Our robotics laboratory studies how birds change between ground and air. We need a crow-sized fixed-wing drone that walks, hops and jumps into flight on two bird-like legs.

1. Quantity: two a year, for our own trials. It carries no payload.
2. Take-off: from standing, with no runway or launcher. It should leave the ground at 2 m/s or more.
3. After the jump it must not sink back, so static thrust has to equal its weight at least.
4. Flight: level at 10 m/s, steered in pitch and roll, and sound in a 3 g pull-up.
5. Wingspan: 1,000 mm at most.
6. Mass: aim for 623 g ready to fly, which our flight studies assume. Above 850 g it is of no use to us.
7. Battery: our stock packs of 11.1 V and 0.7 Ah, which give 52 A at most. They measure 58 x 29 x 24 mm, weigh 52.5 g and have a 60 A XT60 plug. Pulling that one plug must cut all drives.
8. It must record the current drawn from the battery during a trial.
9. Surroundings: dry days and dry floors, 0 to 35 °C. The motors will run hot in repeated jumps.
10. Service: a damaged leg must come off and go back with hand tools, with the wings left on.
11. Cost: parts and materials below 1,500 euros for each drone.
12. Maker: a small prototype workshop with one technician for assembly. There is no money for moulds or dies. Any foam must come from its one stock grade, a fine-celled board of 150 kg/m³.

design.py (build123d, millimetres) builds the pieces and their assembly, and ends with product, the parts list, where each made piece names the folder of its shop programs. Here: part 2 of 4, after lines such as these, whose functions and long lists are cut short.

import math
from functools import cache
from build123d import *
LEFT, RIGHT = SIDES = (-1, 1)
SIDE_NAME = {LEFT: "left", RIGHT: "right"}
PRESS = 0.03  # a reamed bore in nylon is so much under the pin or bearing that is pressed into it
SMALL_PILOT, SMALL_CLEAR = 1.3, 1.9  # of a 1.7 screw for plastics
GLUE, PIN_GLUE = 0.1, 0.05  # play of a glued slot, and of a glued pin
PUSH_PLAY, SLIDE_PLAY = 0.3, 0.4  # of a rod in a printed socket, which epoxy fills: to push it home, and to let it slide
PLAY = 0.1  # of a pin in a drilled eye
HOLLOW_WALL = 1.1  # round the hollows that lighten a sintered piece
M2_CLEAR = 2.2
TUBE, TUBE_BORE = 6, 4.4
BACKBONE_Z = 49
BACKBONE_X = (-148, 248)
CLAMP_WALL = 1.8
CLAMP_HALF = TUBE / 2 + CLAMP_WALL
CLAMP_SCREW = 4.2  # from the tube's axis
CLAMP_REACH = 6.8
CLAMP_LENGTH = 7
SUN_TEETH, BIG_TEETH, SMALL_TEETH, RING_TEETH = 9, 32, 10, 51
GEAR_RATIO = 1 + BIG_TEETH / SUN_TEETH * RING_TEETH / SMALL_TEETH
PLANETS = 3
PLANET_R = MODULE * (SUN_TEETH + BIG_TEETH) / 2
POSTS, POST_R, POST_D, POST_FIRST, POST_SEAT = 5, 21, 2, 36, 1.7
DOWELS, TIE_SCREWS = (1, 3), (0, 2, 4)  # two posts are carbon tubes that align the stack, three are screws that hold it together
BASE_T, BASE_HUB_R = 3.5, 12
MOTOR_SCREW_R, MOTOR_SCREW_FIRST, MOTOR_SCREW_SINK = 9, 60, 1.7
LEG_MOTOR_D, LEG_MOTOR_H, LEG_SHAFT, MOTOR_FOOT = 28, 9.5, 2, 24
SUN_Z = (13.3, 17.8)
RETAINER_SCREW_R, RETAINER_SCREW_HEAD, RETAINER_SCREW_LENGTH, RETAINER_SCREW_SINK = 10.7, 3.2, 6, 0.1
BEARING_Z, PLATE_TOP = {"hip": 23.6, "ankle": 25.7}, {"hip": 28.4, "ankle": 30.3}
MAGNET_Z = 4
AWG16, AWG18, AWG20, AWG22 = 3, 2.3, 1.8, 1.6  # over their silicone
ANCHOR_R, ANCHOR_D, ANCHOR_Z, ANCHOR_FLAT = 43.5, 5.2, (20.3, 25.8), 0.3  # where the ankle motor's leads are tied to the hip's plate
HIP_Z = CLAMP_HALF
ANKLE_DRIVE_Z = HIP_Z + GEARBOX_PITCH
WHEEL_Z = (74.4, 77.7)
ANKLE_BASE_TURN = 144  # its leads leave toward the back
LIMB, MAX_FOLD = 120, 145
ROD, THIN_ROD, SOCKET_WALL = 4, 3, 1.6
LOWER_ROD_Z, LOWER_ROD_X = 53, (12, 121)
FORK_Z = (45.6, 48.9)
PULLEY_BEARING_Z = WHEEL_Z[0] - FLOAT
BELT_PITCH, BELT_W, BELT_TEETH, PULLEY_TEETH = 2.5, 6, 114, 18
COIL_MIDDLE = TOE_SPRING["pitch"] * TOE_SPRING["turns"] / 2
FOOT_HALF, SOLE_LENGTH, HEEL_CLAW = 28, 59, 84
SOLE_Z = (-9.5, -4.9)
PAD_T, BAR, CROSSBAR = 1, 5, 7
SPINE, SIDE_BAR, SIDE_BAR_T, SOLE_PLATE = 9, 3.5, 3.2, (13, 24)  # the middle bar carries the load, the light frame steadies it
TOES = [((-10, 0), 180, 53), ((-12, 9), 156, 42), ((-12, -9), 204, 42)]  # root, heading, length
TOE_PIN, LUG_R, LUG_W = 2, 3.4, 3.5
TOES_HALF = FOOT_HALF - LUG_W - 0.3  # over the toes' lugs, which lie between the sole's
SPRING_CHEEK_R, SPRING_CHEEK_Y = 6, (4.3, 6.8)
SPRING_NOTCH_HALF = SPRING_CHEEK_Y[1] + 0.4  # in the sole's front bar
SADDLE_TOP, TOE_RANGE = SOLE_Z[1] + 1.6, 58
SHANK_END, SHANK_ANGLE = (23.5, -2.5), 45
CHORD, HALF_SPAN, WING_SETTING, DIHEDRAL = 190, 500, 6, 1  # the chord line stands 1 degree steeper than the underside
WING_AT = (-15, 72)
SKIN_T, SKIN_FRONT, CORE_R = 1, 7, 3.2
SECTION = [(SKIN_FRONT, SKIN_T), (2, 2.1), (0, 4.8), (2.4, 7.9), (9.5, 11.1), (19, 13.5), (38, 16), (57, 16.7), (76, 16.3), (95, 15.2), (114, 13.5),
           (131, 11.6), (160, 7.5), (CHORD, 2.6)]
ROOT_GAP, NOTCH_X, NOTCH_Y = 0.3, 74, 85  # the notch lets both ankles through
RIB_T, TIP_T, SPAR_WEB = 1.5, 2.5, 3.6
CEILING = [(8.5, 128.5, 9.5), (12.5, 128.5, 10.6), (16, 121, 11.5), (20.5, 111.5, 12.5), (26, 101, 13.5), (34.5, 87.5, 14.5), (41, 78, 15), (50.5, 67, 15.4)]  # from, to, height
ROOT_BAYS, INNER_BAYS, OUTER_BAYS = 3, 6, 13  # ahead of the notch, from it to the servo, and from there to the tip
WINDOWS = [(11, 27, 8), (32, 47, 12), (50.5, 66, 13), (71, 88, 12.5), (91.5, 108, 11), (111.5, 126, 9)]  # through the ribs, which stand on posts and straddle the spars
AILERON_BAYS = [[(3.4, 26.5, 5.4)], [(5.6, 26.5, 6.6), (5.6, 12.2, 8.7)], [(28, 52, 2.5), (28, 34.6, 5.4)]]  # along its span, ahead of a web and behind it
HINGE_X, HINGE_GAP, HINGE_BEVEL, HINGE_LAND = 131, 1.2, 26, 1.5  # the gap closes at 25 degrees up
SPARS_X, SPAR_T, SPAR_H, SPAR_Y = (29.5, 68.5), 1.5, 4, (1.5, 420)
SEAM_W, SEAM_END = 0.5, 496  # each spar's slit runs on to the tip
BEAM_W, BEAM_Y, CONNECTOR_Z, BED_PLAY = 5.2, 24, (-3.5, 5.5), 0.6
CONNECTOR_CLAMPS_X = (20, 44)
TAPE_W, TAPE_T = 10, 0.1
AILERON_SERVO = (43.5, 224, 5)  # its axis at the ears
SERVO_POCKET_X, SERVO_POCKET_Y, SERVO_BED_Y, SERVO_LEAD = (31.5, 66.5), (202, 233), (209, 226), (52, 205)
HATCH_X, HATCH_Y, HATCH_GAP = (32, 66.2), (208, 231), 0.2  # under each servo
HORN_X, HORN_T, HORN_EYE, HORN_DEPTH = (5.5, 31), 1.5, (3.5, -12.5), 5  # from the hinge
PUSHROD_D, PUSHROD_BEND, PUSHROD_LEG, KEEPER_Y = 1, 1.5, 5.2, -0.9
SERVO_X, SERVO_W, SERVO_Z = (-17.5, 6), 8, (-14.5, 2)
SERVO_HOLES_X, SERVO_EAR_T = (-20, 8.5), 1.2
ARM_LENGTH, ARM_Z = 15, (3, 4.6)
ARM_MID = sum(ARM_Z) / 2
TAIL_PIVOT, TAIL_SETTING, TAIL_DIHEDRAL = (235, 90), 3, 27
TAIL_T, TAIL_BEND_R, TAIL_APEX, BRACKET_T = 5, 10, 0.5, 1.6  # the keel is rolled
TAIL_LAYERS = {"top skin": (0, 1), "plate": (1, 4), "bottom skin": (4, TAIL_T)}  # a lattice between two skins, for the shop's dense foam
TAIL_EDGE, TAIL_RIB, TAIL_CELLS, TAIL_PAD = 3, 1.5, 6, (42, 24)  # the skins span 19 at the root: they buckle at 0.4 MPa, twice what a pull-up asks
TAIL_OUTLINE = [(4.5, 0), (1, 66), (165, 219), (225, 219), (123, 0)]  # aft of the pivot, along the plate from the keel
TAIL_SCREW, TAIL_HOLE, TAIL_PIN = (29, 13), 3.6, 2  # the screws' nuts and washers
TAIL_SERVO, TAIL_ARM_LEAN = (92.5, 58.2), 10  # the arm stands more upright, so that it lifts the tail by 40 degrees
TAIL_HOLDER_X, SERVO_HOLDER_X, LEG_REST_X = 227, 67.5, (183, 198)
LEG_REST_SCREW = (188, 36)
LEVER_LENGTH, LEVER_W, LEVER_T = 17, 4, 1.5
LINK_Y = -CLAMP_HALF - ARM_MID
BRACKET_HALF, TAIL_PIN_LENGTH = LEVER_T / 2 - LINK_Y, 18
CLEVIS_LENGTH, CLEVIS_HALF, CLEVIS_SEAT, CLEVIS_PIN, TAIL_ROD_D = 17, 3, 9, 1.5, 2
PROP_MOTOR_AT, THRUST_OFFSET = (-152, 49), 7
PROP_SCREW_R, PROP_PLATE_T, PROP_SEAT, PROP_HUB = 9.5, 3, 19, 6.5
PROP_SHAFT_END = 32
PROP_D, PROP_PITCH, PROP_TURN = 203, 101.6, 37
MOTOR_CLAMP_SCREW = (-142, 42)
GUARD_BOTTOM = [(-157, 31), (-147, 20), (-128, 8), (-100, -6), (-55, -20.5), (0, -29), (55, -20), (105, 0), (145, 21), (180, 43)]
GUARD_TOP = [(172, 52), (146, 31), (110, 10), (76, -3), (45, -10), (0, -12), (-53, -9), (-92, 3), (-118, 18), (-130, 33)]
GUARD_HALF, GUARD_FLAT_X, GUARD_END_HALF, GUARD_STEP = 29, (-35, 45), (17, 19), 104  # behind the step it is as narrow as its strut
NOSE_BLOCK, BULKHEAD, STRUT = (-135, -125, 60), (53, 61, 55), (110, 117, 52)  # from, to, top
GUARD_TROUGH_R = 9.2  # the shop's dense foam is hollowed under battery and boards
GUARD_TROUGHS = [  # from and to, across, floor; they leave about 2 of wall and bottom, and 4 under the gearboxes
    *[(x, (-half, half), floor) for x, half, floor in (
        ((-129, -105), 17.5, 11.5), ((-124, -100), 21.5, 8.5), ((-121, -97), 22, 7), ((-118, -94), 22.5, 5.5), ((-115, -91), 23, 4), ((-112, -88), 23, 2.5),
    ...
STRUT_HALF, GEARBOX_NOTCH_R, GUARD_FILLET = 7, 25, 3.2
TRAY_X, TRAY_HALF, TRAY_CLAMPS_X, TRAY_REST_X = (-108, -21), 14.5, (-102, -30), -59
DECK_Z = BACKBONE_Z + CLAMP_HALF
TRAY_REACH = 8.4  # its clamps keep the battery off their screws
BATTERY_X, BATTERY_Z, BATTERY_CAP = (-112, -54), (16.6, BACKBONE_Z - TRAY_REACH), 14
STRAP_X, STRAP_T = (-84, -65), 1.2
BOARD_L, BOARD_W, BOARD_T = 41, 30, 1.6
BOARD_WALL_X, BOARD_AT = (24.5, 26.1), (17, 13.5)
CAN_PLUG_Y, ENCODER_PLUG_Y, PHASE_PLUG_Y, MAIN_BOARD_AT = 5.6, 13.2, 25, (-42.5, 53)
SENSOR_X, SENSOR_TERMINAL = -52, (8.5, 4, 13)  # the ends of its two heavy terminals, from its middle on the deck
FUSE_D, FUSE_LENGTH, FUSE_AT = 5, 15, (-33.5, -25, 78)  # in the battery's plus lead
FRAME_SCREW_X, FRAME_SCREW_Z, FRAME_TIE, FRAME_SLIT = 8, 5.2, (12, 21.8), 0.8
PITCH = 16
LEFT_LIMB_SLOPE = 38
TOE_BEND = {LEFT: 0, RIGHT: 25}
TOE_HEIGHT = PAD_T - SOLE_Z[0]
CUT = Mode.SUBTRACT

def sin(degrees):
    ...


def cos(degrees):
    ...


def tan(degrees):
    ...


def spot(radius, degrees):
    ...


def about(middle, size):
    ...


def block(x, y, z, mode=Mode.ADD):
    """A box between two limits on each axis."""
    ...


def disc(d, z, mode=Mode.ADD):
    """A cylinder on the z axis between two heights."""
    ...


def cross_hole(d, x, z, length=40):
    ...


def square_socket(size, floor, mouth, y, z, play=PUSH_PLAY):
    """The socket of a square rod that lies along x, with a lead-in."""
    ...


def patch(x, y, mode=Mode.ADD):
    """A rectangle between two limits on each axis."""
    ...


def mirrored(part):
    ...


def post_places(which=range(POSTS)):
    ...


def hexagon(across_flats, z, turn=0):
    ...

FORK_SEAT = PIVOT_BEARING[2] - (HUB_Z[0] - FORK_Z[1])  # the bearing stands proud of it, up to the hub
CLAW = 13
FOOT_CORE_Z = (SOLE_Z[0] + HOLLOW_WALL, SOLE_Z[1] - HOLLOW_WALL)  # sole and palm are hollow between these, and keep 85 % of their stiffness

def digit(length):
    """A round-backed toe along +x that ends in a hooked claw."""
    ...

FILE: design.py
def hinge_lug(radius, way, y):
    """A lug round the toe's pin that stands on the bar to one side of it: way +1 the sole's, -1 the toes'."""
    with BuildPart() as lug:
        with BuildSketch(Plane.XZ.offset(-max(y))):
            Circle(radius)
            Polygon(*[(way * x, z) for x, z in [spot(radius, 225), (0.1, SOLE_Z[1]), (CROSSBAR, SOLE_Z[1]), spot(radius, 30)]][::way], align=None)
        extrude(amount=abs(y[1] - y[0]))
    return lug.part


def spring_saddle(way):
    """Two grooves, one of which takes a leg of the toe's spring."""
    x = (way * 9, way * 13)
    block(x, about(0, 2 * SPRING_CHEEK_Y[1]), (SOLE_Z[1], SADDLE_TOP))
    for y in (-COIL_MIDDLE, COIL_MIDDLE):
        block(x, about(y, 2), (SOLE_Z[1], SADDLE_TOP), CUT)


def sole_face():
    with BuildSketch() as frame:
        patch((0.1, SOLE_LENGTH), about(0, 2 * FOOT_HALF))
        for way in (-1, 1):
            patch((CROSSBAR, SOLE_LENGTH - CROSSBAR), (way * SPINE / 2, way * (FOOT_HALF - SIDE_BAR)), CUT)
        patch((0.1, SOLE_PLATE[0]), about(0, SOLE_PLATE[1]))
        patch((0, 7), about(0, 2 * SPRING_NOTCH_HALF), CUT)
    return frame.sketch


def make_foot_sole():
    size = ROD + 2 * SOCKET_WALL
    mouth, floor, socket_x = 13, LIMB - LOWER_ROD_X[1], (16.3, 31)
    along = lambda s, up: (SHANK_END[0] + s * cos(SHANK_ANGLE) - up * sin(SHANK_ANGLE), SHANK_END[1] + s * sin(SHANK_ANGLE) + up * cos(SHANK_ANGLE))
    with BuildPart() as sole:
        extrude(Pos(0, 0, SOLE_Z[0]) * sole_face(), amount=SOLE_Z[1] - SOLE_Z[0])
        for way in SIDES:
            block((SOLE_PLATE[0], SOLE_LENGTH), (way * SPINE / 2, way * FOOT_HALF), (SOLE_Z[0] + SIDE_BAR_T, SOLE_Z[1]), CUT)
        with Locations((SOLE_LENGTH - 1, 0)):
            add(digit(HEEL_CLAW - SOLE_LENGTH + 1))
        with BuildSketch(Plane.XZ):  # socket of the lower rod
            Polygon(*[(x, SOLE_Z[1]) for x in socket_x], along(mouth, -size / 2), along(mouth, size / 2), align=None)
        extrude(amount=size / 2, both=True)
        with Locations(Pos(SHANK_END[0], 0, SHANK_END[1]) * Rot(0, -SHANK_ANGLE, 0)):
            square_socket(ROD, floor, mouth, 0, 0)
        for way in (-1, 1):
            add(hinge_lug(LUG_R, 1, (way * FOOT_HALF, way * (FOOT_HALF - LUG_W))))
            add(hinge_lug(LUG_R, 1, (way * SPRING_NOTCH_HALF, way * (SPRING_NOTCH_HALF + LUG_W))))  # holds the pin down beside the spring
        spring_saddle(1)
        with BuildSketch(Plane.XY.offset(FOOT_CORE_Z[0])):  # the middle bar is hollow behind the socket, and the front bar between its lugs
            patch((socket_x[1], SOLE_LENGTH - CROSSBAR), about(0, SPINE - 2 * HOLLOW_WALL))
            for way in SIDES:
                patch((0, CROSSBAR - HOLLOW_WALL), (way * SOLE_PLATE[1] / 2, way * (FOOT_HALF - LUG_W)))
        extrude(amount=FOOT_CORE_Z[1] - FOOT_CORE_Z[0], mode=CUT)
        with Locations((SOLE_LENGTH - CROSSBAR - 3, 0)):  # the powder's way out, under the pad
            disc(4, (SOLE_Z[0], FOOT_CORE_Z[0]), CUT)
        with BuildSketch(Plane.XY.offset(SOLE_Z[0])):  # the light frame is grooved under its pad
            add(sole_face())
            offset(amount=-HOLLOW_WALL, kind=Kind.INTERSECTION)
            patch((0, SOLE_PLATE[0]), about(0, 2 * FOOT_HALF), CUT)
            patch((0, SOLE_LENGTH), about(0, SPINE), CUT)
        extrude(amount=SIDE_BAR_T - HOLLOW_WALL, mode=CUT)
        cross_hole(TOE_PIN + PIN_GLUE, 0, 0, 3 * FOOT_HALF)
    return sole.part


def palm_face():
    with BuildSketch() as palm:
        patch((-CROSSBAR - 2, 0), about(0, 2 * FOOT_HALF))
        Polygon((-9, 14), (-19, 7), (-19, -7), (-9, -14), align=None)
    return palm.sketch


def make_toes():
    with BuildPart() as toes:
        extrude(Pos(0, 0, SOLE_Z[0]) * palm_face(), amount=SOLE_Z[1] - SOLE_Z[0])
        for root, heading, length in TOES:
            with Locations(Pos(*root) * Rot(0, 0, heading)):
                add(digit(length))
        for way in (-1, 1):
            add(hinge_lug(LUG_R, -1, (way * TOES_HALF, way * (TOES_HALF - LUG_W))))
            with BuildSketch(Plane.XZ.offset(way * sum(SPRING_CHEEK_Y) / 2)):  # cheeks beside the spring
                Circle(SPRING_CHEEK_R)
                Polygon((-8, SOLE_Z[1]), (0, SOLE_Z[0]), spot(SPRING_CHEEK_R, -38), spot(SPRING_CHEEK_R, 150), align=None)
                with Locations(Rot(0, 0, TOE_RANGE)):  # a tab on each comes down on the sole's saddle before the spring would set
                    Polygon((0, SADDLE_TOP + 0.04), (12, SADDLE_TOP + 0.04), (12, 0), spot(SPRING_CHEEK_R, 60), align=None)
            extrude(amount=(SPRING_CHEEK_Y[1] - SPRING_CHEEK_Y[0]) / 2, both=True)
        spring_saddle(-1)
        with BuildSketch(Plane.XY.offset(FOOT_CORE_Z[0])):  # the palm is hollow between its cheeks and lugs, open toward the sole
            patch((-17, 0), about(0, 2 * SPRING_CHEEK_Y[0]))
            for way in SIDES:
                patch((HOLLOW_WALL - CROSSBAR - 2, 0), (way * SPRING_CHEEK_Y[1], way * (TOES_HALF - LUG_W)))
        extrude(amount=FOOT_CORE_Z[1] - FOOT_CORE_Z[0], mode=CUT)
        cross_hole(TOE_PIN + PLAY, 0, 0, 3 * FOOT_HALF)
    return toes.part


def make_spring_arbor():
    with BuildPart() as arbor:
        disc(6, about(0, 2 * SPRING_CHEEK_Y[0] - 0.4))
        disc(TOE_PIN + PUSH_PLAY, (-5, 5), CUT)
    return arbor.part


def make_sole_pad():
    with BuildPart() as pad:
        with BuildSketch():
            add(sole_face())
            patch((0, HEEL_CLAW - CLAW), about(0, BAR))
            patch((0, SOLE_LENGTH / 2), about(0, 2 * (FOOT_HALF - SIDE_BAR)), CUT)
        extrude(amount=PAD_T)
    return pad.part


def make_toe_pad():
    with BuildPart() as pad:
        with BuildSketch():
            add(palm_face())
            for root, heading, length in TOES:
                with Locations(Pos(*root) * Rot(0, 0, heading)):
                    patch((0, length - CLAW), about(0, BAR))
        extrude(amount=PAD_T)
    return pad.part


# ---------------------------------------------------------------- mounts on the backbone

MOTOR_MOUNT = Plane((PROP_MOTOR_AT[0], 0, PROP_MOTOR_AT[1]), x_dir=(sin(THRUST_OFFSET), 0, cos(THRUST_OFFSET)),
                    z_dir=(-cos(THRUST_OFFSET), 0, sin(THRUST_OFFSET))).location
WING_ROOT = Pos(WING_AT[0], 0, WING_AT[1]) * Rot(0, WING_SETTING, 0)
ROUND_TUBE = about(BACKBONE_Z, TUBE)


def saddle(x, turn=0, screw=True, back=CLAMP_HALF, reach=CLAMP_REACH):
    """A U over the backbone, open below (turn 90: to the right); a screw across its mouth draws it shut."""
    with BuildPart() as clamp:
        with Locations(Pos(x, 0, BACKBONE_Z) * Rot(turn, 0, 0)):
            block(about(0, CLAMP_LENGTH), about(0, 2 * CLAMP_HALF), (-reach, back))
            block(about(0, CLAMP_LENGTH), about(0, TUBE), (-reach, TUBE / 2), CUT)
            if screw:
                cross_hole(M2_CLEAR, 0, -CLAMP_SCREW)
    return clamp.part


def make_motor_holder():
    rear = MOTOR_CLAMP_SCREW[0] + 4.5
    with BuildPart() as holder:
        with BuildSketch():
            Circle(12)
            with PolarLocations(PROP_SCREW_R + 2, 3):
                Circle(3.5)
        extrude(amount=-PROP_PLATE_T)
        with Locations(MOTOR_MOUNT.inverse()):  # slit socket on the backbone's end
            block((BACKBONE_X[0] - 3, rear), about(0, 2 * CLAMP_HALF), (MOTOR_CLAMP_SCREW[1] - 3, DECK_Z))
            block((BACKBONE_X[0], rear), about(0, TUBE), ROUND_TUBE, CUT)
            block((BACKBONE_X[0], rear), about(0, 1.2), (30, BACKBONE_Z), CUT)
            cross_hole(M2_CLEAR, *MOTOR_CLAMP_SCREW)
        with PolarLocations(PROP_SCREW_R, 3):
            disc(M2_CLEAR, (-PROP_PLATE_T, 0), CUT)
    return holder.part


def make_electronics_tray():
    under, wall_x = DECK_Z - CLAMP_WALL, (-52, -37)
    with BuildPart() as tray:
        block(TRAY_X, about(0, 2 * TRAY_HALF), (under, DECK_Z))
        fillet(tray.edges().filter_by(Axis.Z), 3)
        with Locations((-91, 0), (-74, 0), (-44, 0)), GridLocations(1, 16, 1, 2):
            block(about(0, 11), about(0, 6), (under, DECK_Z), CUT)
        with Locations(*[(x, 0) for x in (*TRAY_CLAMPS_X, TRAY_REST_X)]), GridLocations(1, 17.5, 1, 2):
            block(about(0, 7), about(0, 5.5), (under, DECK_Z), CUT)
        for way in SIDES:  # the deck is thinner beside the backbone, except under the strap
            for x in ((TRAY_X[0], STRAP_X[0]), (STRAP_X[1], wall_x[0]), (wall_x[1], TRAY_X[1])):
                block(x, (way * CLAMP_HALF, way * TRAY_HALF), (under, DECK_Z - 1.2), CUT)
        block(wall_x, (-TRAY_HALF, -TRAY_HALF + 1.6), (39, under))  # wall for the main board, with two gussets
        for x in (wall_x[0], wall_x[1] - 1.6):
            with BuildSketch(Plane.YZ.offset(x)):
                Polygon((-TRAY_HALF, 39), (-CLAMP_HALF, under), (-TRAY_HALF, under), align=None)
            extrude(amount=1.6)
        for x in TRAY_CLAMPS_X:
            add(saddle(x, reach=TRAY_REACH))
        add(saddle(TRAY_REST_X, screw=False, reach=TRAY_REACH))
    return tray.part


def connector_face(play=0):
    with BuildSketch() as face:
        patch(SPARS_X, about(0, 2 * CLAMP_HALF + play))
        with Locations(*[(x, 0) for x in SPARS_X]):
            RectangleRounded(BEAM_W + play, 2 * BEAM_Y + play, 1.6)
    return face.sketch

def make_wing_connector():
    with BuildPart() as connector:
        extrude(Pos(0, 0, CONNECTOR_Z[0]) * connector_face(), amount=CONNECTOR_Z[1] - CONNECTOR_Z[0])
        for x in CONNECTOR_CLAMPS_X:
            add(WING_ROOT.inverse() * saddle(x, back=19))
            with Locations(WING_ROOT.inverse()):  # each post is hollow
                block(about(x, CLAMP_LENGTH - 3.6), about(0, TUBE), (DECK_Z + 1, BACKBONE_Z + 19), CUT)
        block((SPARS_X[0] + BEAM_W, SPARS_X[1] - BEAM_W), about(0, TUBE), CONNECTOR_Z, CUT)
        with BuildSketch(Plane.YZ):  # the beams taper below the spars
            for side in SIDES:
                Polygon(*[(side * y, z) for y, z in ((CLAMP_HALF + 2, CONNECTOR_Z[0]), (BEAM_Y, CONNECTOR_Z[0]), (BEAM_Y, -1.3))][::side], align=None)
        extrude(amount=NOTCH_X, mode=CUT)
        for side in SIDES:  # slots for the spars
            with Locations(Rot(side * DIHEDRAL, 0, 0)):
                for x in SPARS_X:
                    block(about(x, SPAR_T + GLUE), (side * (SPAR_Y[0] - 0.5), side * (BEAM_Y + 2)), (0, 8), CUT)
    return connector.part


def make_servo_holder():
    x, z = TAIL_SERVO
    holes = [x + v for v in SERVO_HOLES_X]
    with BuildPart() as holder:
        add(saddle(SERVO_HOLDER_X, 90))
        add(saddle(holes[1] - 1, 90, screw=False, reach=TUBE / 2))
        block((SERVO_HOLDER_X, holes[1] + 2.5), (-CLAMP_HALF, -TUBE / 2), (ROUND_TUBE[1], z + 6))
        for hole in holes:
            block(about(hole, 5), (-CLAMP_HALF, 0), (ROUND_TUBE[1], z + 6))
            cross_hole(SMALL_PILOT, hole, z)
        block((x + SERVO_X[0] - 0.15, x + SERVO_X[1] + 0.15), (-10, 10), about(z, SERVO_W + 0.3), CUT)
    return holder.part


def make_leg_rest():  # a clamp behind the belly guard
    x, z = LEG_REST_SCREW
    with BuildPart() as rest:
        with BuildSketch(Plane.XZ) as side:
            patch(LEG_REST_X, (BACKBONE_Z - CLAMP_HALF, DECK_Z + 1))
            patch((LEG_REST_X[0], x + 5), (z - 3.5, BACKBONE_Z))
            fillet(side.vertices().group_by(Axis.Y)[0].sort_by(Axis.X)[-1], 2)
        extrude(amount=CLAMP_HALF, both=True)
        block(LEG_REST_X, about(0, TUBE), ROUND_TUBE, CUT)
        block(LEG_REST_X, about(0, 2), (0, BACKBONE_Z), CUT)
        cross_hole(M2_CLEAR, x, z)
    return rest.part


def make_tail_holder():
    x, z = TAIL_PIVOT
    with BuildPart() as holder:
        with BuildSketch(Plane.XZ):
            patch((TAIL_HOLDER_X, x + 3.5), about(BACKBONE_Z, 2 * CLAMP_HALF))
            patch(about(x, 7), (BACKBONE_Z, z))
            with Locations((x, z)):
                Circle(3.5)
        extrude(amount=CLAMP_HALF, both=True)
        add(saddle(TAIL_HOLDER_X, 90))
        block((TAIL_HOLDER_X - 5, x + 5), (-TUBE / 2, 10), ROUND_TUBE, CUT)
        block((TAIL_HOLDER_X + CLAMP_LENGTH / 2, x - 3.5), (-CLAMP_HALF, 0), ROUND_TUBE, CUT)  # a slit parts the clamp from the post
        block(about(x, 4), about(0, TUBE), (BACKBONE_Z, z - 5), CUT)  # the post is hollow
        with Locations((TAIL_HOLDER_X, CLAMP_SCREW)):
            disc(M2_CLEAR, about(BACKBONE_Z, 20), CUT)
        cross_hole(TAIL_PIN + PLAY, x, z)
    return holder.part


# ---------------------------------------------------------------- tail

def tail_section(inside, outside, reach):
    """The V between two depths under the plate's top, in the plane across the tail."""
    outer = TAIL_BEND_R + TAIL_T
    centre = TAIL_APEX + outer / cos(TAIL_DIHEDRAL)
    flat = reach - outer * tan(TAIL_DIHEDRAL)
    point = lambda way, depth, run: (way * ((TAIL_BEND_R + depth) * sin(TAIL_DIHEDRAL) + run * cos(TAIL_DIHEDRAL)),
                                     centre - (TAIL_BEND_R + depth) * cos(TAIL_DIHEDRAL) + run * sin(TAIL_DIHEDRAL))
    with BuildSketch() as vee:
        with BuildLine():
            for depth in (inside, outside):
                ThreePointArc(point(-1, depth, 0), (0, centre - TAIL_BEND_R - depth), point(1, depth, 0))
            for way in SIDES:
                Polyline(point(way, inside, 0), point(way, inside, flat), point(way, outside, flat), point(way, outside, 0))
        make_face()
    return Plane.YZ * vee.sketch


def tail_half(side):
    """On the underside of one half of the tail: x aft, y along the plate from the keel, z into the plate."""
    return Pos(0, 0, TAIL_APEX) * Rot(side * TAIL_DIHEDRAL, 0, 0)


TAIL_KEEL = (TAIL_BEND_R + TAIL_T) * tan(TAIL_DIHEDRAL)  # where the flat begins


def tail_outline():
    """The flat part of one half, from the end of the keel's bend."""
    (front, _), *tip, (rear, _) = TAIL_OUTLINE
    return [(front, TAIL_KEEL), (front, TAIL_KEEL + 1), *tip, (rear, TAIL_KEEL + 1), (rear, TAIL_KEEL)]


def tail_windows():
    """The cells of the lattice in the right half."""
    root_front, (knee_x, knee), (tip_front, tip), (tip_rear, _), (root_rear, _) = TAIL_OUTLINE
    chords = [(root_front[0], root_rear, 0), (knee_x, root_rear + (tip_rear - root_rear) * knee / tip, knee), (tip_front, tip_rear, tip)]
    with BuildSketch() as cells:
        Polygon(*tail_outline()[::-1], align=None)
        offset(amount=-TAIL_EDGE, kind=Kind.INTERSECTION)
        patch((0, TAIL_PAD[0]), (0, TAIL_PAD[1]), CUT)
        patch((0, tip_rear), about(knee, TAIL_RIB), CUT)
        for k in range(1, TAIL_CELLS):  # the ribs run along the span, and draw together from the knee to the tip
            stations = [Vector(front + (rear - front) * k / TAIL_CELLS, s) for front, rear, s in chords]
            for start, end in zip(stations, stations[1:]):
                with Locations((start + end) / 2):
                    Rectangle((end - start).length, TAIL_RIB, rotation=Vector(1, 0).get_angle(end - start), mode=CUT)
    return cells.sketch


def tail_layer(name):
    (top, bottom), front, rear = TAIL_LAYERS[name], TAIL_OUTLINE[0][0], TAIL_OUTLINE[-1][0]
    with BuildSketch() as half:
        Polygon(*tail_outline()[::-1], align=None)
        if name == "plate":
            add(tail_windows(), mode=CUT)
        with Locations(TAIL_SCREW):
            Circle(TAIL_HOLE / 2, mode=CUT)
    with BuildPart() as layer:
        extrude(tail_half(RIGHT) * Pos(0, 0, TAIL_T - bottom) * half.sketch, amount=bottom - top)
        mirror(about=Plane.XZ)
        extrude(Pos(front, 0, 0) * tail_section(top, bottom, TAIL_KEEL + 1), amount=rear - front, dir=(1, 0, 0))
    return layer.part


def make_tail_plate():
    return tail_layer("plate")


def make_tail_top_skin():
    return tail_layer("top skin")


def make_tail_bottom_skin():
    return tail_layer("bottom skin")


def make_tail_bracket():
    rear, width = 37, about(0, 2 * BRACKET_HALF)
    with BuildPart() as bracket:
        block((7, rear), width, (-3.8, 5))
        with BuildSketch(Plane.XZ):
            Circle(3.8)
            patch((0, 8), (-3.8, 2))
            Polygon((-3.8, -7), (3.8, -7), (7, -3.8), (-3.8, 0), align=None)
        extrude(amount=BRACKET_HALF, both=True)
        block((-5, 7), about(0, 2 * CLAMP_HALF + 0.6), (-8, 5), CUT)
        block((22, rear), width, (-3.8, -1), CUT)
        block((8.6, 20.4), about(0, 2 * BRACKET_HALF - 3.2), (-2.6, 5), CUT)  # pocket under the keel
        extrude(Pos(21, 0, 0) * tail_section(TAIL_T, TAIL_T + BRACKET_T, 19), amount=rear - 21, dir=(1, 0, 0))
        extrude(Pos(4.5, 0, 0) * tail_section(0, TAIL_T, 30), amount=rear, dir=(1, 0, 0), mode=CUT)
        block(about(0, LEVER_W + GLUE), about(LINK_Y, LEVER_T), (-8, 5), CUT)  # groove for the lever
        cross_hole(TAIL_PIN - PRESS, 0, 0)
        for side in SIDES:
            with Locations(tail_half(side) * Pos(TAIL_SCREW[0], side * TAIL_SCREW[1])):
                disc(M2_CLEAR, (-BRACKET_T - 1, 1), CUT)
    return bracket.part


def make_tail_lever():
    with BuildPart() as lever:
        with BuildSketch():
            with Locations((12, 0)):
                SlotOverall(31, LEVER_W)
            Circle((TAIL_PIN + PLAY) / 2, mode=CUT)
            with Locations((LEVER_LENGTH, 0)):
                Circle((CLEVIS_PIN + PLAY) / 2, mode=CUT)
        extrude(amount=LEVER_T / 2, both=True)
    return lever.part


def make_clevis():
    with BuildPart() as clevis:
        with BuildSketch():
            Polygon((-2.5, -CLEVIS_HALF), (11, -CLEVIS_HALF), (CLEVIS_LENGTH, -2), (CLEVIS_LENGTH, 2), (11, CLEVIS_HALF), (-2.5, CLEVIS_HALF), align=None)
            patch((-3, 6.5), about(0, LEVER_T + 0.4), CUT)
        extrude(amount=2.3, both=True)
        cross_hole(CLEVIS_PIN + PIN_GLUE, 0, 0)
        with Locations(Rot(0, 90, 0)):
            disc(TAIL_ROD_D + GLUE, (CLEVIS_SEAT, CLEVIS_LENGTH), CUT)
    return clevis.part


# ---------------------------------------------------------------- wing

LINKAGE_Y = AILERON_SERVO[1] + ARM_MID
HINGE_FRONT = HINGE_X - HINGE_GAP / 2


@cache
def wing_section():
    with BuildSketch() as section:
        with BuildLine():
            Spline(*SECTION, tangents=((-1, 0), (1, -0.17)), tangent_scalars=(1, 1))
            Polyline(SECTION[-1], (CHORD, SKIN_T), SECTION[0])
        make_face()
    return section.sketch


def wing_plan():
    """The wing's outline from above, without the aileron and with the notch at the root."""
    with BuildSketch() as plan:
        Polygon((-1, ROOT_GAP), (NOTCH_X, ROOT_GAP), (NOTCH_X, NOTCH_Y), (HINGE_FRONT, NOTCH_Y), (HINGE_FRONT, HALF_SPAN), (-1, HALF_SPAN), align=None)
        fillet(plan.vertices().sort_by_distance((NOTCH_X, NOTCH_Y))[0], CORE_R)
    return plan.sketch


def ceiling_over(x0, x1):
    """The part of the wing's ceiling between two limits, as far up as a mill has room."""
    levels = [(max(a, x0), min(b, x1), z) for a, b, z in CEILING]
    levels = [level for level in levels if level[1] - level[0] > 2 * CORE_R]
    return [level for level, above in zip(levels, levels[1:] + [()]) if level[:2] != above[:2]]


def bays(y, count, x=(0, CHORD)):
    """So many even pockets with ribs between them, each as (y, ceiling)."""
    pitch = (y[1] - y[0] + RIB_T) / count
    return [((y[0] + k * pitch, y[0] + (k + 1) * pitch - RIB_T), ceiling_over(*x)) for k in range(count)]


SPAR_WEBS = [about(x, SPAR_WEB) for x in SPARS_X]  # they stay whole at the root and beside the servo
INNER_Y, OUTER_Y = (NOTCH_Y + RIB_T, SERVO_POCKET_Y[0] - RIB_T), (SERVO_POCKET_Y[1] + RIB_T, HALF_SPAN - TIP_T)
WING_POCKETS = [
    *bays((2, NOTCH_Y), 1, (0, SPAR_WEBS[0][0])),
    *bays((7, BEAM_Y + 1), 1, (SPARS_X[0] + 5, SPARS_X[1] - 5)),  # between the connector's beams
    *bays((BEAM_Y + 1 + RIB_T, NOTCH_Y), ROOT_BAYS, (SPAR_WEBS[0][1], SPAR_WEBS[1][0])),
    *bays(INNER_Y, INNER_BAYS),
    *bays(SERVO_POCKET_Y, 1, (0, SPAR_WEBS[0][0])),
    *bays(SERVO_POCKET_Y, 2, (SPAR_WEBS[1][1], CHORD)),
    (SERVO_POCKET_Y, [(*SERVO_POCKET_X, AILERON_SERVO[2] + SERVO_W / 2)]),
    *[(sorted(y), ceiling_over(*SERVO_POCKET_X)) for y in zip(SERVO_POCKET_Y, SERVO_BED_Y)],  # on either side of the servo's bed
    *bays(OUTER_Y, OUTER_BAYS),
    *[((y[0] + 8, y[1] - 8), [window]) for y in (INNER_Y, OUTER_Y) for window in WINDOWS]]
HORN_RIB = about(LINKAGE_Y, 8)
AILERON_POCKETS = [(y, ceiling) for y in ((INNER_Y[0], HORN_RIB[0]), (HORN_RIB[1], OUTER_Y[1])) for ceiling in AILERON_BAYS]


def pocket_cut(y, ceiling):
    """A pocket from below, whose ceiling rises from one rectangle to the next."""
    with BuildPart() as cut:
        for x0, x1, z in [(*ceiling[0][:2], 0), *ceiling]:
            with BuildSketch(Plane.XY.offset(z)):
                with Locations(((x0 + x1) / 2, sum(y) / 2)):
                    RectangleRounded(x1 - x0, y[1] - y[0], CORE_R)
        loft(ruled=True)
    return cut.part


def spar_slits():
    with BuildSketch() as slits:
        with Locations(*[(x, SPAR_Y[1] / 2) for x in SPARS_X]):
            SlotCenterToCenter(SPAR_Y[1], SPAR_T + GLUE, rotation=90)
    return slits.sketch


@cache
def make_right_wing():
    with BuildPart() as wing:
        extrude(Plane.XZ * wing_section(), amount=HALF_SPAN + 1, dir=(0, 1, 0))
        extrude(wing_plan(), amount=20, both=True, mode=Mode.INTERSECT)
        add([pocket_cut(*pocket) for pocket in WING_POCKETS], mode=CUT)
        extrude(spar_slits(), amount=SPAR_H, mode=CUT)
        extrude(connector_face(BED_PLAY), amount=CONNECTOR_Z[1], mode=CUT)  # bed of the connector
    return wing.part


def make_left_wing():
    return mirrored(make_right_wing())


def make_wing_skin():
    with BuildPart() as skin:
        with BuildSketch():
            add(wing_plan())
            patch((-2, SKIN_FRONT), (0, HALF_SPAN), CUT)
            add(spar_slits(), mode=CUT)
            for x in SPARS_X:
                patch(about(x, SEAM_W), (SPAR_Y[1], SEAM_END), CUT)
            add(connector_face(BED_PLAY), mode=CUT)
            patch(HATCH_X, HATCH_Y, CUT)
            with Locations(SERVO_LEAD):
                SlotOverall(8, 4, rotation=90, mode=CUT)
        extrude(amount=SKIN_T / 2, both=True)
    return skin.part


def make_servo_hatch():
    with BuildPart() as hatch:
        with BuildSketch():
            patch(*[(a + HATCH_GAP, b - HATCH_GAP) for a, b in (HATCH_X, HATCH_Y)])
            patch((HATCH_X[0], AILERON_SERVO[0] + 9.5), (LINKAGE_Y - 2, HATCH_Y[1]), CUT)  # notch for the servo's arm
        extrude(amount=SKIN_T / 2, both=True)
    return hatch.part


def aileron_section():
    front, bevel_from = HINGE_GAP / 2, SKIN_T + HINGE_LAND
    with BuildSketch() as section:
        add(Pos(-HINGE_X, 0) * wing_section())
        Polygon((front, SKIN_T), (CHORD, SKIN_T), (CHORD, 20 + bevel_from), (front + 20 * tan(HINGE_BEVEL), 20 + bevel_from), (front, bevel_from),
                align=None, mode=Mode.INTERSECT)
    return section.sketch


def horn_slot():
    with BuildSketch() as slot:
        with Locations((sum(HORN_X) / 2, LINKAGE_Y)):
            SlotCenterToCenter(HORN_X[1] - HORN_X[0], HORN_T + GLUE)
    return slot.sketch


@cache
def make_right_aileron():
    with BuildPart() as aileron:
        extrude(Plane.XZ.offset(-NOTCH_Y) * aileron_section(), amount=HALF_SPAN - NOTCH_Y, dir=(0, 1, 0))
        add([pocket_cut(*pocket) for pocket in AILERON_POCKETS], mode=CUT)
        extrude(horn_slot(), amount=HORN_DEPTH, mode=CUT)
    return aileron.part


def make_left_aileron():
    return mirrored(make_right_aileron())


def aileron_plan():
    with BuildSketch() as plan:
        patch((HINGE_GAP / 2, CHORD - HINGE_X), (NOTCH_Y, HALF_SPAN))
    return plan.sketch


def make_aileron_skin():
    with BuildPart() as skin:
        with BuildSketch():
            add(aileron_plan())
            add(horn_slot(), mode=CUT)
        extrude(amount=SKIN_T / 2, both=True)
    return skin.part


def make_aileron_horn():
    (front, rear), (x, z), half = HORN_X, HORN_EYE, 2.8
    with BuildPart() as horn:
        with BuildSketch():
            Polygon((x - half, z), (x + half, z), (x + half, -4.5), (front + 6.5, 0), (rear, 0), (rear, HORN_DEPTH), (front, HORN_DEPTH),
                    (front, -0.4), (x - half, -0.4), align=None)
            with Locations(HORN_EYE):
                Circle(half)
                Circle((PUSHROD_D + PLAY) / 2, mode=CUT)
        extrude(amount=HORN_T / 2, both=True)
    return horn.part


def make_hinge_tape():
    with BuildPart() as tape:
        block(about(0, TAPE_W), about(0, HALF_SPAN - NOTCH_Y - 2), (-TAPE_T, 0))
    return tape.part


ARM_EYE = (AILERON_SERVO[0], AILERON_SERVO[2] - ARM_LENGTH)
PUSHROD_RUN = Vector(HINGE_X + HORN_EYE[0] - ARM_EYE[0], HORN_EYE[1] - ARM_EYE[1])
PUSHROD_LENGTH = PUSHROD_RUN.length


def make_aileron_pushrod():
    """Wire with both ends bent the same way; they go into the eyes on x = 0 and x = PUSHROD_LENGTH, and each takes a keeper."""
    y = PUSHROD_LEG / 2
    with BuildPart() as rod:
        with BuildLine() as path:
            FilletPolyline((0, -y), (0, y), (PUSHROD_LENGTH, y), (PUSHROD_LENGTH, -y), radius=PUSHROD_BEND)
        with BuildSketch(Plane((0, -y, 0), z_dir=(0, 1, 0))):
            Circle(PUSHROD_D / 2)
        sweep(path=path.wire())
    return rod.part


# ---------------------------------------------------------------- belly guard

def guard_side(strut):
    """The side outline, with or without the narrow strut."""
    posts = [NOSE_BLOCK, BULKHEAD] + [STRUT] * strut
    with BuildSketch() as side:
        with BuildLine():
            Spline(*GUARD_BOTTOM)
            Polyline(GUARD_BOTTOM[-1], (GUARD_BOTTOM[-1][0], GUARD_TOP[0][1]), GUARD_TOP[0])
            Spline(*GUARD_TOP)
            Polyline(GUARD_TOP[-1], (GUARD_BOTTOM[0][0], GUARD_TOP[-1][1]), GUARD_BOTTOM[0])
        make_face()
        Circle(GEARBOX_NOTCH_R, mode=CUT)
        for (x0, x1, top), foot in zip(posts, (20, -12, 10)):
            patch((x0, x1), (foot, top))
        roots = [v for x0, x1, top in posts for v in side.vertices() if min(abs(v.X - x0), abs(v.X - x1)) < 0.001 and v.Y < top - 1]
        fillet(roots, GUARD_FILLET)
    return side.sketch


def guard_plan():
    nose, tail = GUARD_BOTTOM[0][0] - 1, GUARD_STEP
    with BuildSketch() as plan:
        with BuildLine():
            for way in SIDES:
                Line(*[(x, way * GUARD_HALF) for x in GUARD_FLAT_X])
                TangentArc((GUARD_FLAT_X[0], way * GUARD_HALF), (nose, way * GUARD_END_HALF[0]), tangent=(-1, 0))
                TangentArc((GUARD_FLAT_X[1], way * GUARD_HALF), (tail, way * GUARD_END_HALF[1]), tangent=(1, 0))
            for x, half in zip((nose, tail), GUARD_END_HALF):
                Line((x, -half), (x, half))
        make_face()
    return plan.sketch


def make_belly_guard():
    with BuildPart() as guard:
        extrude(Plane.XZ * guard_side(False), amount=GUARD_HALF + 1, both=True)
        extrude(guard_plan(), amount=100, both=True, mode=Mode.INTERSECT)
        with BuildSketch(Plane.XZ):
            add(guard_side(True))
            patch((GUARD_STEP - 5, 200), (-50, 60), Mode.INTERSECT)
        extrude(amount=STRUT_HALF, both=True)
        block((-200, 200), about(0, TUBE), (ROUND_TUBE[0], 70), CUT)
        for x, y, floor in GUARD_TROUGHS:
            with BuildSketch(Plane.XY.offset(floor)):
                with Locations((sum(x) / 2, sum(y) / 2)):
                    RectangleRounded(x[1] - x[0], y[1] - y[0], GUARD_TROUGH_R)
            extrude(amount=NOSE_BLOCK[2] - floor, mode=CUT)
    return guard.part


# ---------------------------------------------------------------- bought parts

def carbon_tube(size, bore, length):
    """Square outside, round inside, along x from 0."""
    with BuildPart() as tube:
        with BuildSketch(Plane.YZ):
            Rectangle(size, size)
            if bore:
                Circle(bore / 2, mode=CUT)
        extrude(amount=length)
    return tube.part


def round_bar(d, length, bore=0, edge=0):
    with BuildPart() as bar:
        disc(d, (0, length))
        if edge:
            chamfer(bar.edges().filter_by(GeomType.CIRCLE), edge)
        if bore:
            disc(bore, (0, length), CUT)
    return bar.part


def make_spar():
    with BuildPart() as spar:
        block(about(0, SPAR_T), about(0, SPAR_Y[1] - SPAR_Y[0]), (0, SPAR_H))
    return spar.part


def bearing_rings(bore, outside, width, tight=0):
    split = bore + (outside - bore) / 3
    return round_bar(split, width, bore - tight), round_bar(outside, width, split + 0.1, 0.15)


def pan_screw(d, length, head, height):
    with BuildPart() as screw:
        disc(head, (0, height))
        fillet(screw.edges().group_by(Axis.Z)[-1], height / 2)
        with PolarLocations(0, 2, 0, 180):
            block(about(0, head / 2), about(0, head / 8), (height / 2, height), CUT)
        disc(d, (-length, 0))
        chamfer(screw.edges().group_by(Axis.Z)[0], d / 8)
    return screw.part


def hex_nut(d, across_flats, height):
    with BuildPart() as nut:
        add(hexagon(across_flats, (0, height)))
        disc(d, (0, height), CUT)
    return nut.part


def make_retainer_screw():
    r, head, length = 0.85, RETAINER_SCREW_HEAD / 2, RETAINER_SCREW_LENGTH
    with BuildPart() as screw:
        with BuildSketch(Plane.XZ):
            Polygon((0, 0), (0, -length), (r - 0.3, -length), (r, 0.5 - length), (r, r - head), (head, 0), align=None)
        revolve(axis=Axis.Z)
        with PolarLocations(0, 2, 0, 180):
            block(about(0, head), about(0, head / 4), (-0.6, 0), CUT)
    return screw.part


def make_propeller_nut():
    with BuildPart() as nut:
        add(hex_nut(5, 8, 4.7))
        disc(7.5, (4.7, 6.2))
        chamfer(nut.edges().group_by(Axis.Z)[-1], 0.5)
        disc(5, (0, 6.2), CUT)
    return nut.part


def motor_foot(screw_r, first, height):
    """An outrunner's foot with three M2 holes, and its bearing tube."""
    with BuildPart() as foot:
        disc(MOTOR_FOOT, (0, 2.5))
        with PolarLocations(12.5, 3, first + 60):
            disc(9, (0, 2.5), CUT)
        disc(8, (0, height))
        disc(3.06, (0, height), CUT)
        disc(6, (0, 2.2), CUT)
        with PolarLocations(screw_r, 3, first):
            disc(2, (0, 2.5), CUT)
    return foot.part


def motor_windings(z):
    with BuildPart() as windings:
        with BuildSketch(Plane.XY.offset(z[0])):
            Circle(11.5)
            Circle(4, mode=CUT)
            with PolarLocations(9.5, 12):
                Rectangle(6, 0.9, mode=CUT)
        extrude(amount=z[1] - z[0])
    return windings.part


def bell_cap(z):
    with BuildPart() as cap:
        disc(LEG_MOTOR_D, z)
        chamfer(cap.edges().group_by(Axis.Z)[-1], min(z[1] - z[0] - 0.6, 2))
        with PolarLocations(8, 6):
            disc(5.4, z, CUT)
    return cap.part


def make_leg_motor_rotor():
    with BuildPart() as rotor:
        disc(LEG_MOTOR_D, (3, LEG_MOTOR_H - 1.2))
        disc(23.5, (3, LEG_MOTOR_H), CUT)
        add(bell_cap((LEG_MOTOR_H - 1.2, LEG_MOTOR_H)))
        disc(3, (MAGNET_Z + 1.5 - BASE_T, LEG_MOTOR_H))
        disc(LEG_SHAFT, (LEG_MOTOR_H, SUN_Z[1] - BASE_T))
    return rotor.part


def make_prop_motor_cap():
    with BuildPart() as cap:
        add(bell_cap((13, 16.5)))
        disc(9, (16, PROP_SEAT))
        disc(3, (2.4, 14))
        disc(5, (PROP_SEAT, PROP_SHAFT_END))
    return cap.part


def make_propeller():
    """8 x 4 inch, right-handed: it pulls toward +z when it turns anticlockwise about +z."""
    stations = [(4.5, 8, 4.6), (16, 13, 3.2), (28, 17, 2.4), (40, 18.5, 2), (52, 18, 1.7), (64, 16.5, 1.4), (77, 14, 1.2), (90, 10.5, 1), (PROP_D / 2, 5, 0.6)]
    with BuildPart() as blade:
        for r, chord, thickness in stations:
            setting = min(math.degrees(math.atan2(PROP_PITCH, 2 * math.pi * r)), 30)
            with BuildSketch(Plane.YZ.offset(r)):
                with BuildLine():
                    for bulge in (0.7 * thickness, -0.3 * thickness):
                        ThreePointArc(spot(-chord / 2, setting), spot(bulge, setting + 90), spot(chord / 2, setting))
                make_face()
        loft()
    with BuildPart() as propeller:
        disc(13, (0, PROP_HUB))
        with Locations((0, 0, PROP_HUB / 2)), PolarLocations(0, 2):
            add(blade.part)
        disc(5.1, (0, PROP_HUB), CUT)
    return propeller.part


def make_servo_case():
    with BuildPart() as case:
        block(SERVO_X, about(0, SERVO_W), SERVO_Z)
        fillet(case.edges().filter_by(Axis.Z), 0.6)
        with BuildSketch():
            with Locations((sum(SERVO_HOLES_X) / 2, 0)):
                SlotCenterToCenter(SERVO_HOLES_X[1] - SERVO_HOLES_X[0], 4.6)
        extrude(amount=SERVO_EAR_T)
        with Locations(*[(x, 0) for x in SERVO_HOLES_X]):
            disc(1.9, (0, SERVO_EAR_T), CUT)
        disc(3.96, (-2, SERVO_Z[1]), CUT)
    return case.part


def make_servo_arm():
    with BuildPart() as arm:
        with BuildSketch(Plane.XY.offset(ARM_Z[0])):
            Circle(3)
            Polygon((0, -2.6), (ARM_LENGTH, -1.8), (ARM_LENGTH, 1.8), (0, 2.6), align=None)
            with Locations((ARM_LENGTH, 0)):
                Circle(1.8)
        extrude(amount=ARM_Z[1] - ARM_Z[0])
        disc(3.9, (-2, ARM_Z[0]))
        disc(3, (ARM_Z[1], ARM_Z[1] + 0.8))
    return arm.part


def drilled_servo_arm(d):
    with BuildPart() as arm:
        add(make_servo_arm())
        with Locations((ARM_LENGTH, 0)):
            disc(d + PLAY, ARM_Z, CUT)
    return arm.part


def make_battery():
    """Three pouches, which show at its sides behind the taped front end."""
    thick = (BATTERY_Z[1] - BATTERY_Z[0]) / 3
    with BuildPart() as pack:
        block(BATTERY_X, about(0, 2 * TRAY_HALF), BATTERY_Z)
        fillet(pack.edges().filter_by(Axis.X), 2)
        fillet(pack.faces().sort_by(Axis.X)[0].edges(), 1.9)
        for k in (1, 2):
            for way in SIDES:
                block((BATTERY_X[0] + BATTERY_CAP, BATTERY_X[1]), about(way * TRAY_HALF, 2), about(BATTERY_Z[0] + k * thick, 1.2), CUT)
    return pack.part


def make_strap():
    height = DECK_Z - BATTERY_Z[0]
    with BuildPart() as strap:
        with BuildSketch(Plane.YZ.offset(STRAP_X[0])):
            with Locations((0, BATTERY_Z[0] + height / 2)):
                RectangleRounded(2 * (TRAY_HALF + STRAP_T), height + 2 * STRAP_T, 2)
                Rectangle(2 * TRAY_HALF, height, mode=CUT)
        extrude(amount=STRAP_X[1] - STRAP_X[0])
    return strap.part


def circuit_module(length, width, thickness, parts):
    """A bought board on z = 0, with its parts as (x, y, length, width, height)."""
    with BuildPart() as module:
        block(about(0, length), about(0, width), (0, thickness))
        fillet(module.edges().filter_by(Axis.Z), 1)
        for x, y, long, wide, high in parts:
            block(about(x, long), about(y, wide), (thickness, thickness + high))
    return module.part


def make_motor_board():
    switches = [(x, y, 5, 6, 1) for x in (10, 16.5) for y in (-8, 0, 8)]
    others = [(2, 9, 7, 7, 1), (2, -10, 6, 6, 6), (-6, -10, 4, 8, 4), (-16, -10, 6, 7.5, 2.6), (-6, 10, 4, 6, 4)]
    return circuit_module(BOARD_L, BOARD_W, BOARD_T, switches + others)


def make_current_sensor():
    x, y, z = SENSOR_TERMINAL
    with BuildPart() as sensor:
        add(circuit_module(20, 20, BOARD_T, [(-2, 0, 13, 14, 17), (7.5, 0, 3, 8, 5)]))
        for way in SIDES:
            block((0, x), about(way * y, 4), about(z, 1.5))
    return sensor.part


def make_cable_tie():
    """Drawn shut round the z axis, its tail cut off."""
    r, strap, width = ANCHOR_D / 2, 1, 2.5
    with BuildPart() as tie:
        disc(2 * (r + strap), about(0, width))
        block((0, r + strap), (0, r + strap), about(0, width))
        block(about(r + strap / 2, 5), (r, r + 3.6), about(0, 4.7))
        disc(2 * r, about(0, 5), CUT)
        block((0, r), (0, r), about(0, 5), CUT)
    return tie.part


def make_board_trimmer():
    with BuildPart() as trimmer:
        block(about(-14.5, 9.5), about(3, 9.5), (BOARD_T, BOARD_T + 5))
        with Locations((-14.5, 3)):
            disc(6.4, (BOARD_T + 5, BOARD_T + 10))
            block(about(0, 1), about(0, 6.4), (BOARD_T + 9, BOARD_T + 10), CUT)
    return trimmer.part


def xt_plug(width, thickness, length):
    """A mated pair of keyed power plugs, along z from 0, its two poles apart along x."""
    with BuildPart() as plug:
        block(about(0, width), about(0, thickness), (0, length))
        chamfer(plug.edges().filter_by(Axis.Z).group_by(Axis.X)[-1], thickness / 4)
        for way in SIDES:
            block(about(0, width), about(way * thickness / 2, 0.8), about(length * 0.4, 0.6), CUT)
            block(about(0, width / 2), about(way * thickness / 2, 0.8), (length * 0.5, length * 0.9), CUT)
    return plug.part


def small_plug(length, width, height):
    """A keyed plug in its socket, along x from 0, on z = 0."""
    with BuildPart() as plug:
        block((0, length), about(0, width), (0, height))
        chamfer(plug.edges().filter_by(Axis.X).group_by(Axis.Z)[-1].sort_by(Axis.Y)[0], height / 4)
        block(about(0.6 * length, 0.5), about(0, width), (height - 0.4, height), CUT)
    return plug.part


def sleeved(length, width, height, radius):
    """A small unit in heat-shrink sleeve, on z = 0."""
    with BuildPart() as unit:
        block(about(0, length), about(0, width), (0, height))
        fillet(unit.edges().filter_by(Axis.X), radius)
    return unit.part


# ---------------------------------------------------------------- places

TOE_TO_ANKLE = Vector(SHANK_END[0] + LIMB * cos(SHANK_ANGLE), SHANK_END[1] + LIMB * sin(SHANK_ANGLE))
HIP_HEIGHT = TOE_HEIGHT + TOE_TO_ANKLE.Y + LIMB * sin(LEFT_LIMB_SLOPE)

LIMB_SLOPE = {side: math.degrees(math.asin((HIP_HEIGHT - TOE_HEIGHT - TOE_TO_ANKLE.rotate(Axis.Z, TOE_BEND[side]).Y) / LIMB)) for side in SIDES}
FOLD = {side: 180 - SHANK_ANGLE - TOE_BEND[side] - LIMB_SLOPE[side] for side in SIDES}
BODY = Pos(0, 0, HIP_HEIGHT) * Rot(0, PITCH, 0)


def leg_turn(side, degrees):
    """A turn in a leg's plane, toward its back."""
    return Rot(0, 0, -side * degrees)


def on_hip_axis(side, degrees):
    return BODY * Plane((0, 0, 0), x_dir=(cos(degrees), 0, sin(degrees)), z_dir=(0, side, 0)).location


LEG_FRAME = {side: on_hip_axis(side, 90) for side in SIDES}
UPPER = {side: on_hip_axis(side, PITCH - LIMB_SLOPE[side]) for side in SIDES}
ANKLE = {side: UPPER[side] * Pos(LIMB, 0) for side in SIDES}
LOWER = {side: ANKLE[side] * leg_turn(side, -FOLD[side]) for side in SIDES}
SOLE = {side: Pos((ANKLE[side] * Pos(0, 0, LOWER_ROD_Z)).position) * Rot(0, -TOE_BEND[side], 0) * Pos(-TOE_TO_ANKLE.X, 0, -TOE_TO_ANKLE.Y) for side in SIDES}
TOE = {side: SOLE[side] * Rot(0, TOE_BEND[side], 0) for side in SIDES}
FACING_LEFT = Rot(90, 0, 0)  # z toward the left, y up
TURNED_OVER = {LEFT: Rot(180, 0, 0), RIGHT: Rot(0, 0, 0)}


class Gearbox:
    """Where the parts of one leg drive lie; turn is the carrier's angle in the ring."""

    def __init__(self, side, joint):
        self.side, self.joint, self.name = side, joint, f"{SIDE_NAME[side]} {joint}"
        if joint == "hip":
            self.ring = self.base = LEG_FRAME[side] * Pos(0, 0, HIP_Z)
            turn, seat = -side * (PITCH - LIMB_SLOPE[side] + ANKLE_BASE_TURN - 90), 2.5 - HIP_Z
        else:
            self.ring = UPPER[side] * Pos(0, 0, ANKLE_DRIVE_Z)
            self.base = self.ring * leg_turn(side, ANKLE_BASE_TURN)
            turn, seat = -side * 360 / PULLEY_TEETH, MOTOR_SCREW_SINK  # the planets stand clear of the base's screws
        self.motor = self.base * Pos(0, 0, BASE_T)
        self.carrier = self.ring * Rot(0, 0, turn)
        self.bearing = self.ring * Pos(0, 0, BEARING_Z[joint])
        self.sun = self.ring * Rot(0, 0, 180 + GEAR_RATIO * turn)
        rolled = [turn + k * 1200 for k in range(PLANETS)]  # after 1200 degrees of the carrier, the sun's teeth stand as before
        self.planets = [self.ring * Rot(0, 0, a) * Pos(PLANET_R, 0) * Rot(0, 0, -a * RING_TEETH / SMALL_TEETH) for a in rolled]
        self.posts = [self.ring * Pos(*at, POST_SEAT) for at in post_places(DOWELS)]
        self.ties = [self.ring * Pos(*at, POST_SEAT) * Rot(180, 0, 0) for at in post_places(TIE_SCREWS)]
        self.screws = [self.base * Pos(*spot(MOTOR_SCREW_R, MOTOR_SCREW_FIRST + 120 * k), seat) * Rot(180, 0, 0) for k in range(3)]
        self.pillars = [self.carrier * Rot(0, 0, (k + 0.5) * 360 / PLANETS) for k in range(PLANETS)]


GEARBOXES = [Gearbox(side, joint) for joint in ("hip", "ankle") for side in SIDES]
HIPS, ANKLES = GEARBOXES[:2], GEARBOXES[2:]
PIVOT_BEARINGS = [place * Pos(0, 0, z) for side in SIDES
                  for place, z in ((UPPER[side], PULLEY_BEARING_Z), (ANKLE[side], FORK_Z[1] - FORK_SEAT), (ANKLE[side], WHEEL_Z[0]))]

MOTOR = BODY * MOTOR_MOUNT
WING = {side: BODY * WING_ROOT * Rot(side * DIHEDRAL, 0, 0) for side in SIDES}
AILERON = {side: WING[side] * Pos(HINGE_X, 0) for side in SIDES}
WING_SERVO = {side: WING[side] * Plane((AILERON_SERVO[0], side * AILERON_SERVO[1], AILERON_SERVO[2]), x_dir=(-1, 0, 0), z_dir=(0, side, 0)).location for side in SIDES}
WING_ARM = {side: WING_SERVO[side] * Rot(0, 0, -side * 90) for side in SIDES}
PUSHROD = {side: WING[side] * Pos(ARM_EYE[0], side * LINKAGE_Y, ARM_EYE[1]) * Rot(0, -math.degrees(math.atan2(PUSHROD_RUN.Y, PUSHROD_RUN.X)), 0) * TURNED_OVER[side]
           for side in SIDES}
TAIL = BODY * Pos(TAIL_PIVOT[0], 0, TAIL_PIVOT[1]) * Rot(0, TAIL_SETTING, 0)
SERVO = BODY * Pos(TAIL_SERVO[0], -CLAMP_HALF, TAIL_SERVO[1]) * FACING_LEFT
TAIL_ARM = SERVO * Rot(0, 0, 90 - TAIL_ARM_LEAN)
LEVER = TAIL * Pos(0, LINK_Y, 0) * FACING_LEFT * Rot(0, 0, -90)
ROD_ENDS = [(TAIL_ARM * Pos(ARM_LENGTH, 0, ARM_MID)).position, (LEVER * Pos(LEVER_LENGTH, 0)).position]
CLEVISES = [Plane(a, x_dir=b - a, z_dir=(b - a).cross(Vector(0, 1, 0))).location for a, b in (ROD_ENDS, ROD_ENDS[::-1])]
TAIL_ROD_LENGTH = (ROD_ENDS[1] - ROD_ENDS[0]).length - 2 * CLEVIS_SEAT
TAIL_SCREWS = [TAIL * tail_half(side) * Pos(TAIL_SCREW[0], side * TAIL_SCREW[1], -BRACKET_T) * Rot(180, 0, 0) for side in SIDES]

# Each clamp's screw, under its head
ACROSS = [MOTOR_CLAMP_SCREW, LEG_REST_SCREW, *[(x, BACKBONE_Z - CLAMP_SCREW) for x in TRAY_CLAMPS_X + CONNECTOR_CLAMPS_X],
          *[(a * FRAME_SCREW_X, BACKBONE_Z + b * FRAME_SCREW_Z) for a in SIDES for b in SIDES]]
CLAMP_SCREWS = [BODY * Pos(x, -CLAMP_HALF, z) * FACING_LEFT for x, z in ACROSS]
CLAMP_SCREWS += [BODY * Pos(x, CLAMP_SCREW, DECK_Z) for x in (SERVO_HOLDER_X, TAIL_HOLDER_X)]

# Motor boards: ahead of each hip for its hip motor, behind it for its ankle motor; the main board beside the tray
DRIVERS = [BODY * Plane((way * BOARD_WALL_X[1], side * BOARD_AT[0], BOARD_AT[1]), x_dir=(0, 0, 1), z_dir=(way, 0, 0)).location for way in (-1, 1) for side in SIDES]
BOARDS = DRIVERS + [BODY * Pos(MAIN_BOARD_AT[0], -TRAY_HALF, MAIN_BOARD_AT[1]) * FACING_LEFT]


def on_driver_edge(y):
    """A plug on the top edge of each motor board, which points toward the hip."""
    return [BODY * Plane((way * (BOARD_WALL_X[1] + BOARD_T), side * y, BOARD_AT[1] + BOARD_L / 2), x_dir=(-way, 0, 0), z_dir=(0, 0, 1)).location
            for way in (-1, 1) for side in SIDES]


MAIN_PLUGS = [BODY * Plane((MAIN_BOARD_AT[0] + way * BOARD_L / 2, -TRAY_HALF, z), x_dir=(0, -1, 0), z_dir=(way, 0, 0)).location for way, z in ((1, 45), (-1, 63))]
SIGNAL_PLUGS = [place for pair in (*zip(on_driver_edge(CAN_PLUG_Y), on_driver_edge(ENCODER_PLUG_Y)), MAIN_PLUGS) for place in pair]
BATTERY_PLUG = BODY * Plane((-17, -33, 51), x_dir=(0.75, 0, 0.66), z_dir=(-0.66, 0, 0.75)).location
BALANCE_PLUG = BODY * Plane((-122.8, -20, 30.25), x_dir=(0, -1, 0), z_dir=(1, 0, 0)).location
FUSE = BODY * Pos(*FUSE_AT) * Rot(-90, 0, 0)
PROP_PLUG = BODY * Plane((-42, 0, 84), x_dir=(0, 1, 0), z_dir=(-0.9, 0, 0.3)).location

# Harness: diameter, colour and way of each lead
RED, BLACK, WHITE, YELLOW = "#c3241c rubber", "black rubber", "white rubber", "#e8c22a rubber"
BROWN, ORANGE, GREEN = "#6b3522 rubber", "#e0762a rubber", "#2c8a5a rubber"
HARNESS = [
    (AWG16, RED, (-54, -8, 24), (-48, -13, 24.5), (-43, -28, 25), (-31, -35, 26), (-19, -35, 30), (-10.5, -35, 38), (-9.5, -34, 47), (-14.3, -33, 53.4)),  # battery to its plug
    (AWG16, BLACK, (-54, -3, 31), (-47, -9, 31), (-42, -27, 30.5), (-31, -35, 31), (-21, -35, 35), (-16.5, -34.5, 42), (-19.7, -33, 48.6)),
    (AWG16, RED, (-28.8, -33, 69.9), (-32, -32, 74.5), (-33.5, -28.5, 77.5), FUSE_AT),  # plug to the fuse
    (AWG16, RED, (-33.5, -10, 78), (-33.5, -6, 76.5), (-35, -4, 71), (-39, -4, 67.3), (-43.5, -4, 66.8)),  # fuse to the sensor's input
    (AWG16, RED, (-43.5, 4, 66.8), (-39, 4, 67.5), (-36.8, 3, 71.5), (-39.5, 0.5, 75.4), (-45, -1.5, 75.5)),  # sensor's output to the plus plane
    (AWG16, BLACK, (-34.2, -33, 65.1), (-39, -30, 70.5), (-43, -22, 74), (-45, -14, 75.5), (-46, -7, 75.5)),  # plug to the minus plane
    (AWG18, RED, (-45, 3, 75.3), (-35, 9, 76), (-29, 5, 78), (-31, -2, 81), (-42, -2.5, 84)),  # to the propeller's plug and controller
    (AWG18, BLACK, (-46, 7, 75.3), (-36, 14, 77), (-31, 10, 81), (-34, 4, 84), (-42, 2.5, 84)),
    (AWG18, RED, (-56.2, -2.5, 88.7), (-63, -3, 87), (-68, -4, 82), (-72, -4, 74), (-76, -3, 69.3)),
    (AWG18, BLACK, (-56.2, 2.5, 88.7), (-63, 3, 87), (-68, 4, 82), (-72, 4, 74), (-76, 3, 69.3)),
    (AWG18, BLACK, (-121, -3.5, 69.3), (-128, -1, 68), (-135, 4, 69), (-144, 14, 72), (-151, 16, 66), (-153.2, 9, 57)),  # propeller motor's phases
    (AWG18, BLACK, (-121, 0, 69.3), (-128, 2, 67), (-135, 8, 66), (-142, 19, 64), (-149, 19, 60), (-153.2, 10.2, 55)),
    (AWG18, BLACK, (-121, 3.5, 69.3), (-127, 7, 66), (-133, 14, 63), (-142, 23, 59), (-150, 20, 55), (-153.4, 11.4, 53)),
    (AWG22, RED, (-65, 0, 74.8), (-68, 0, 71), (-72, -1, 65), (-78, -2, 62.5), (-85, -2, 63)),  # converter's input
    (AWG22, BLACK, (-65, 6.5, 74.8), (-68, 7.5, 71), (-72, 6, 65), (-78, 3, 62.5), (-85, 2, 63)),
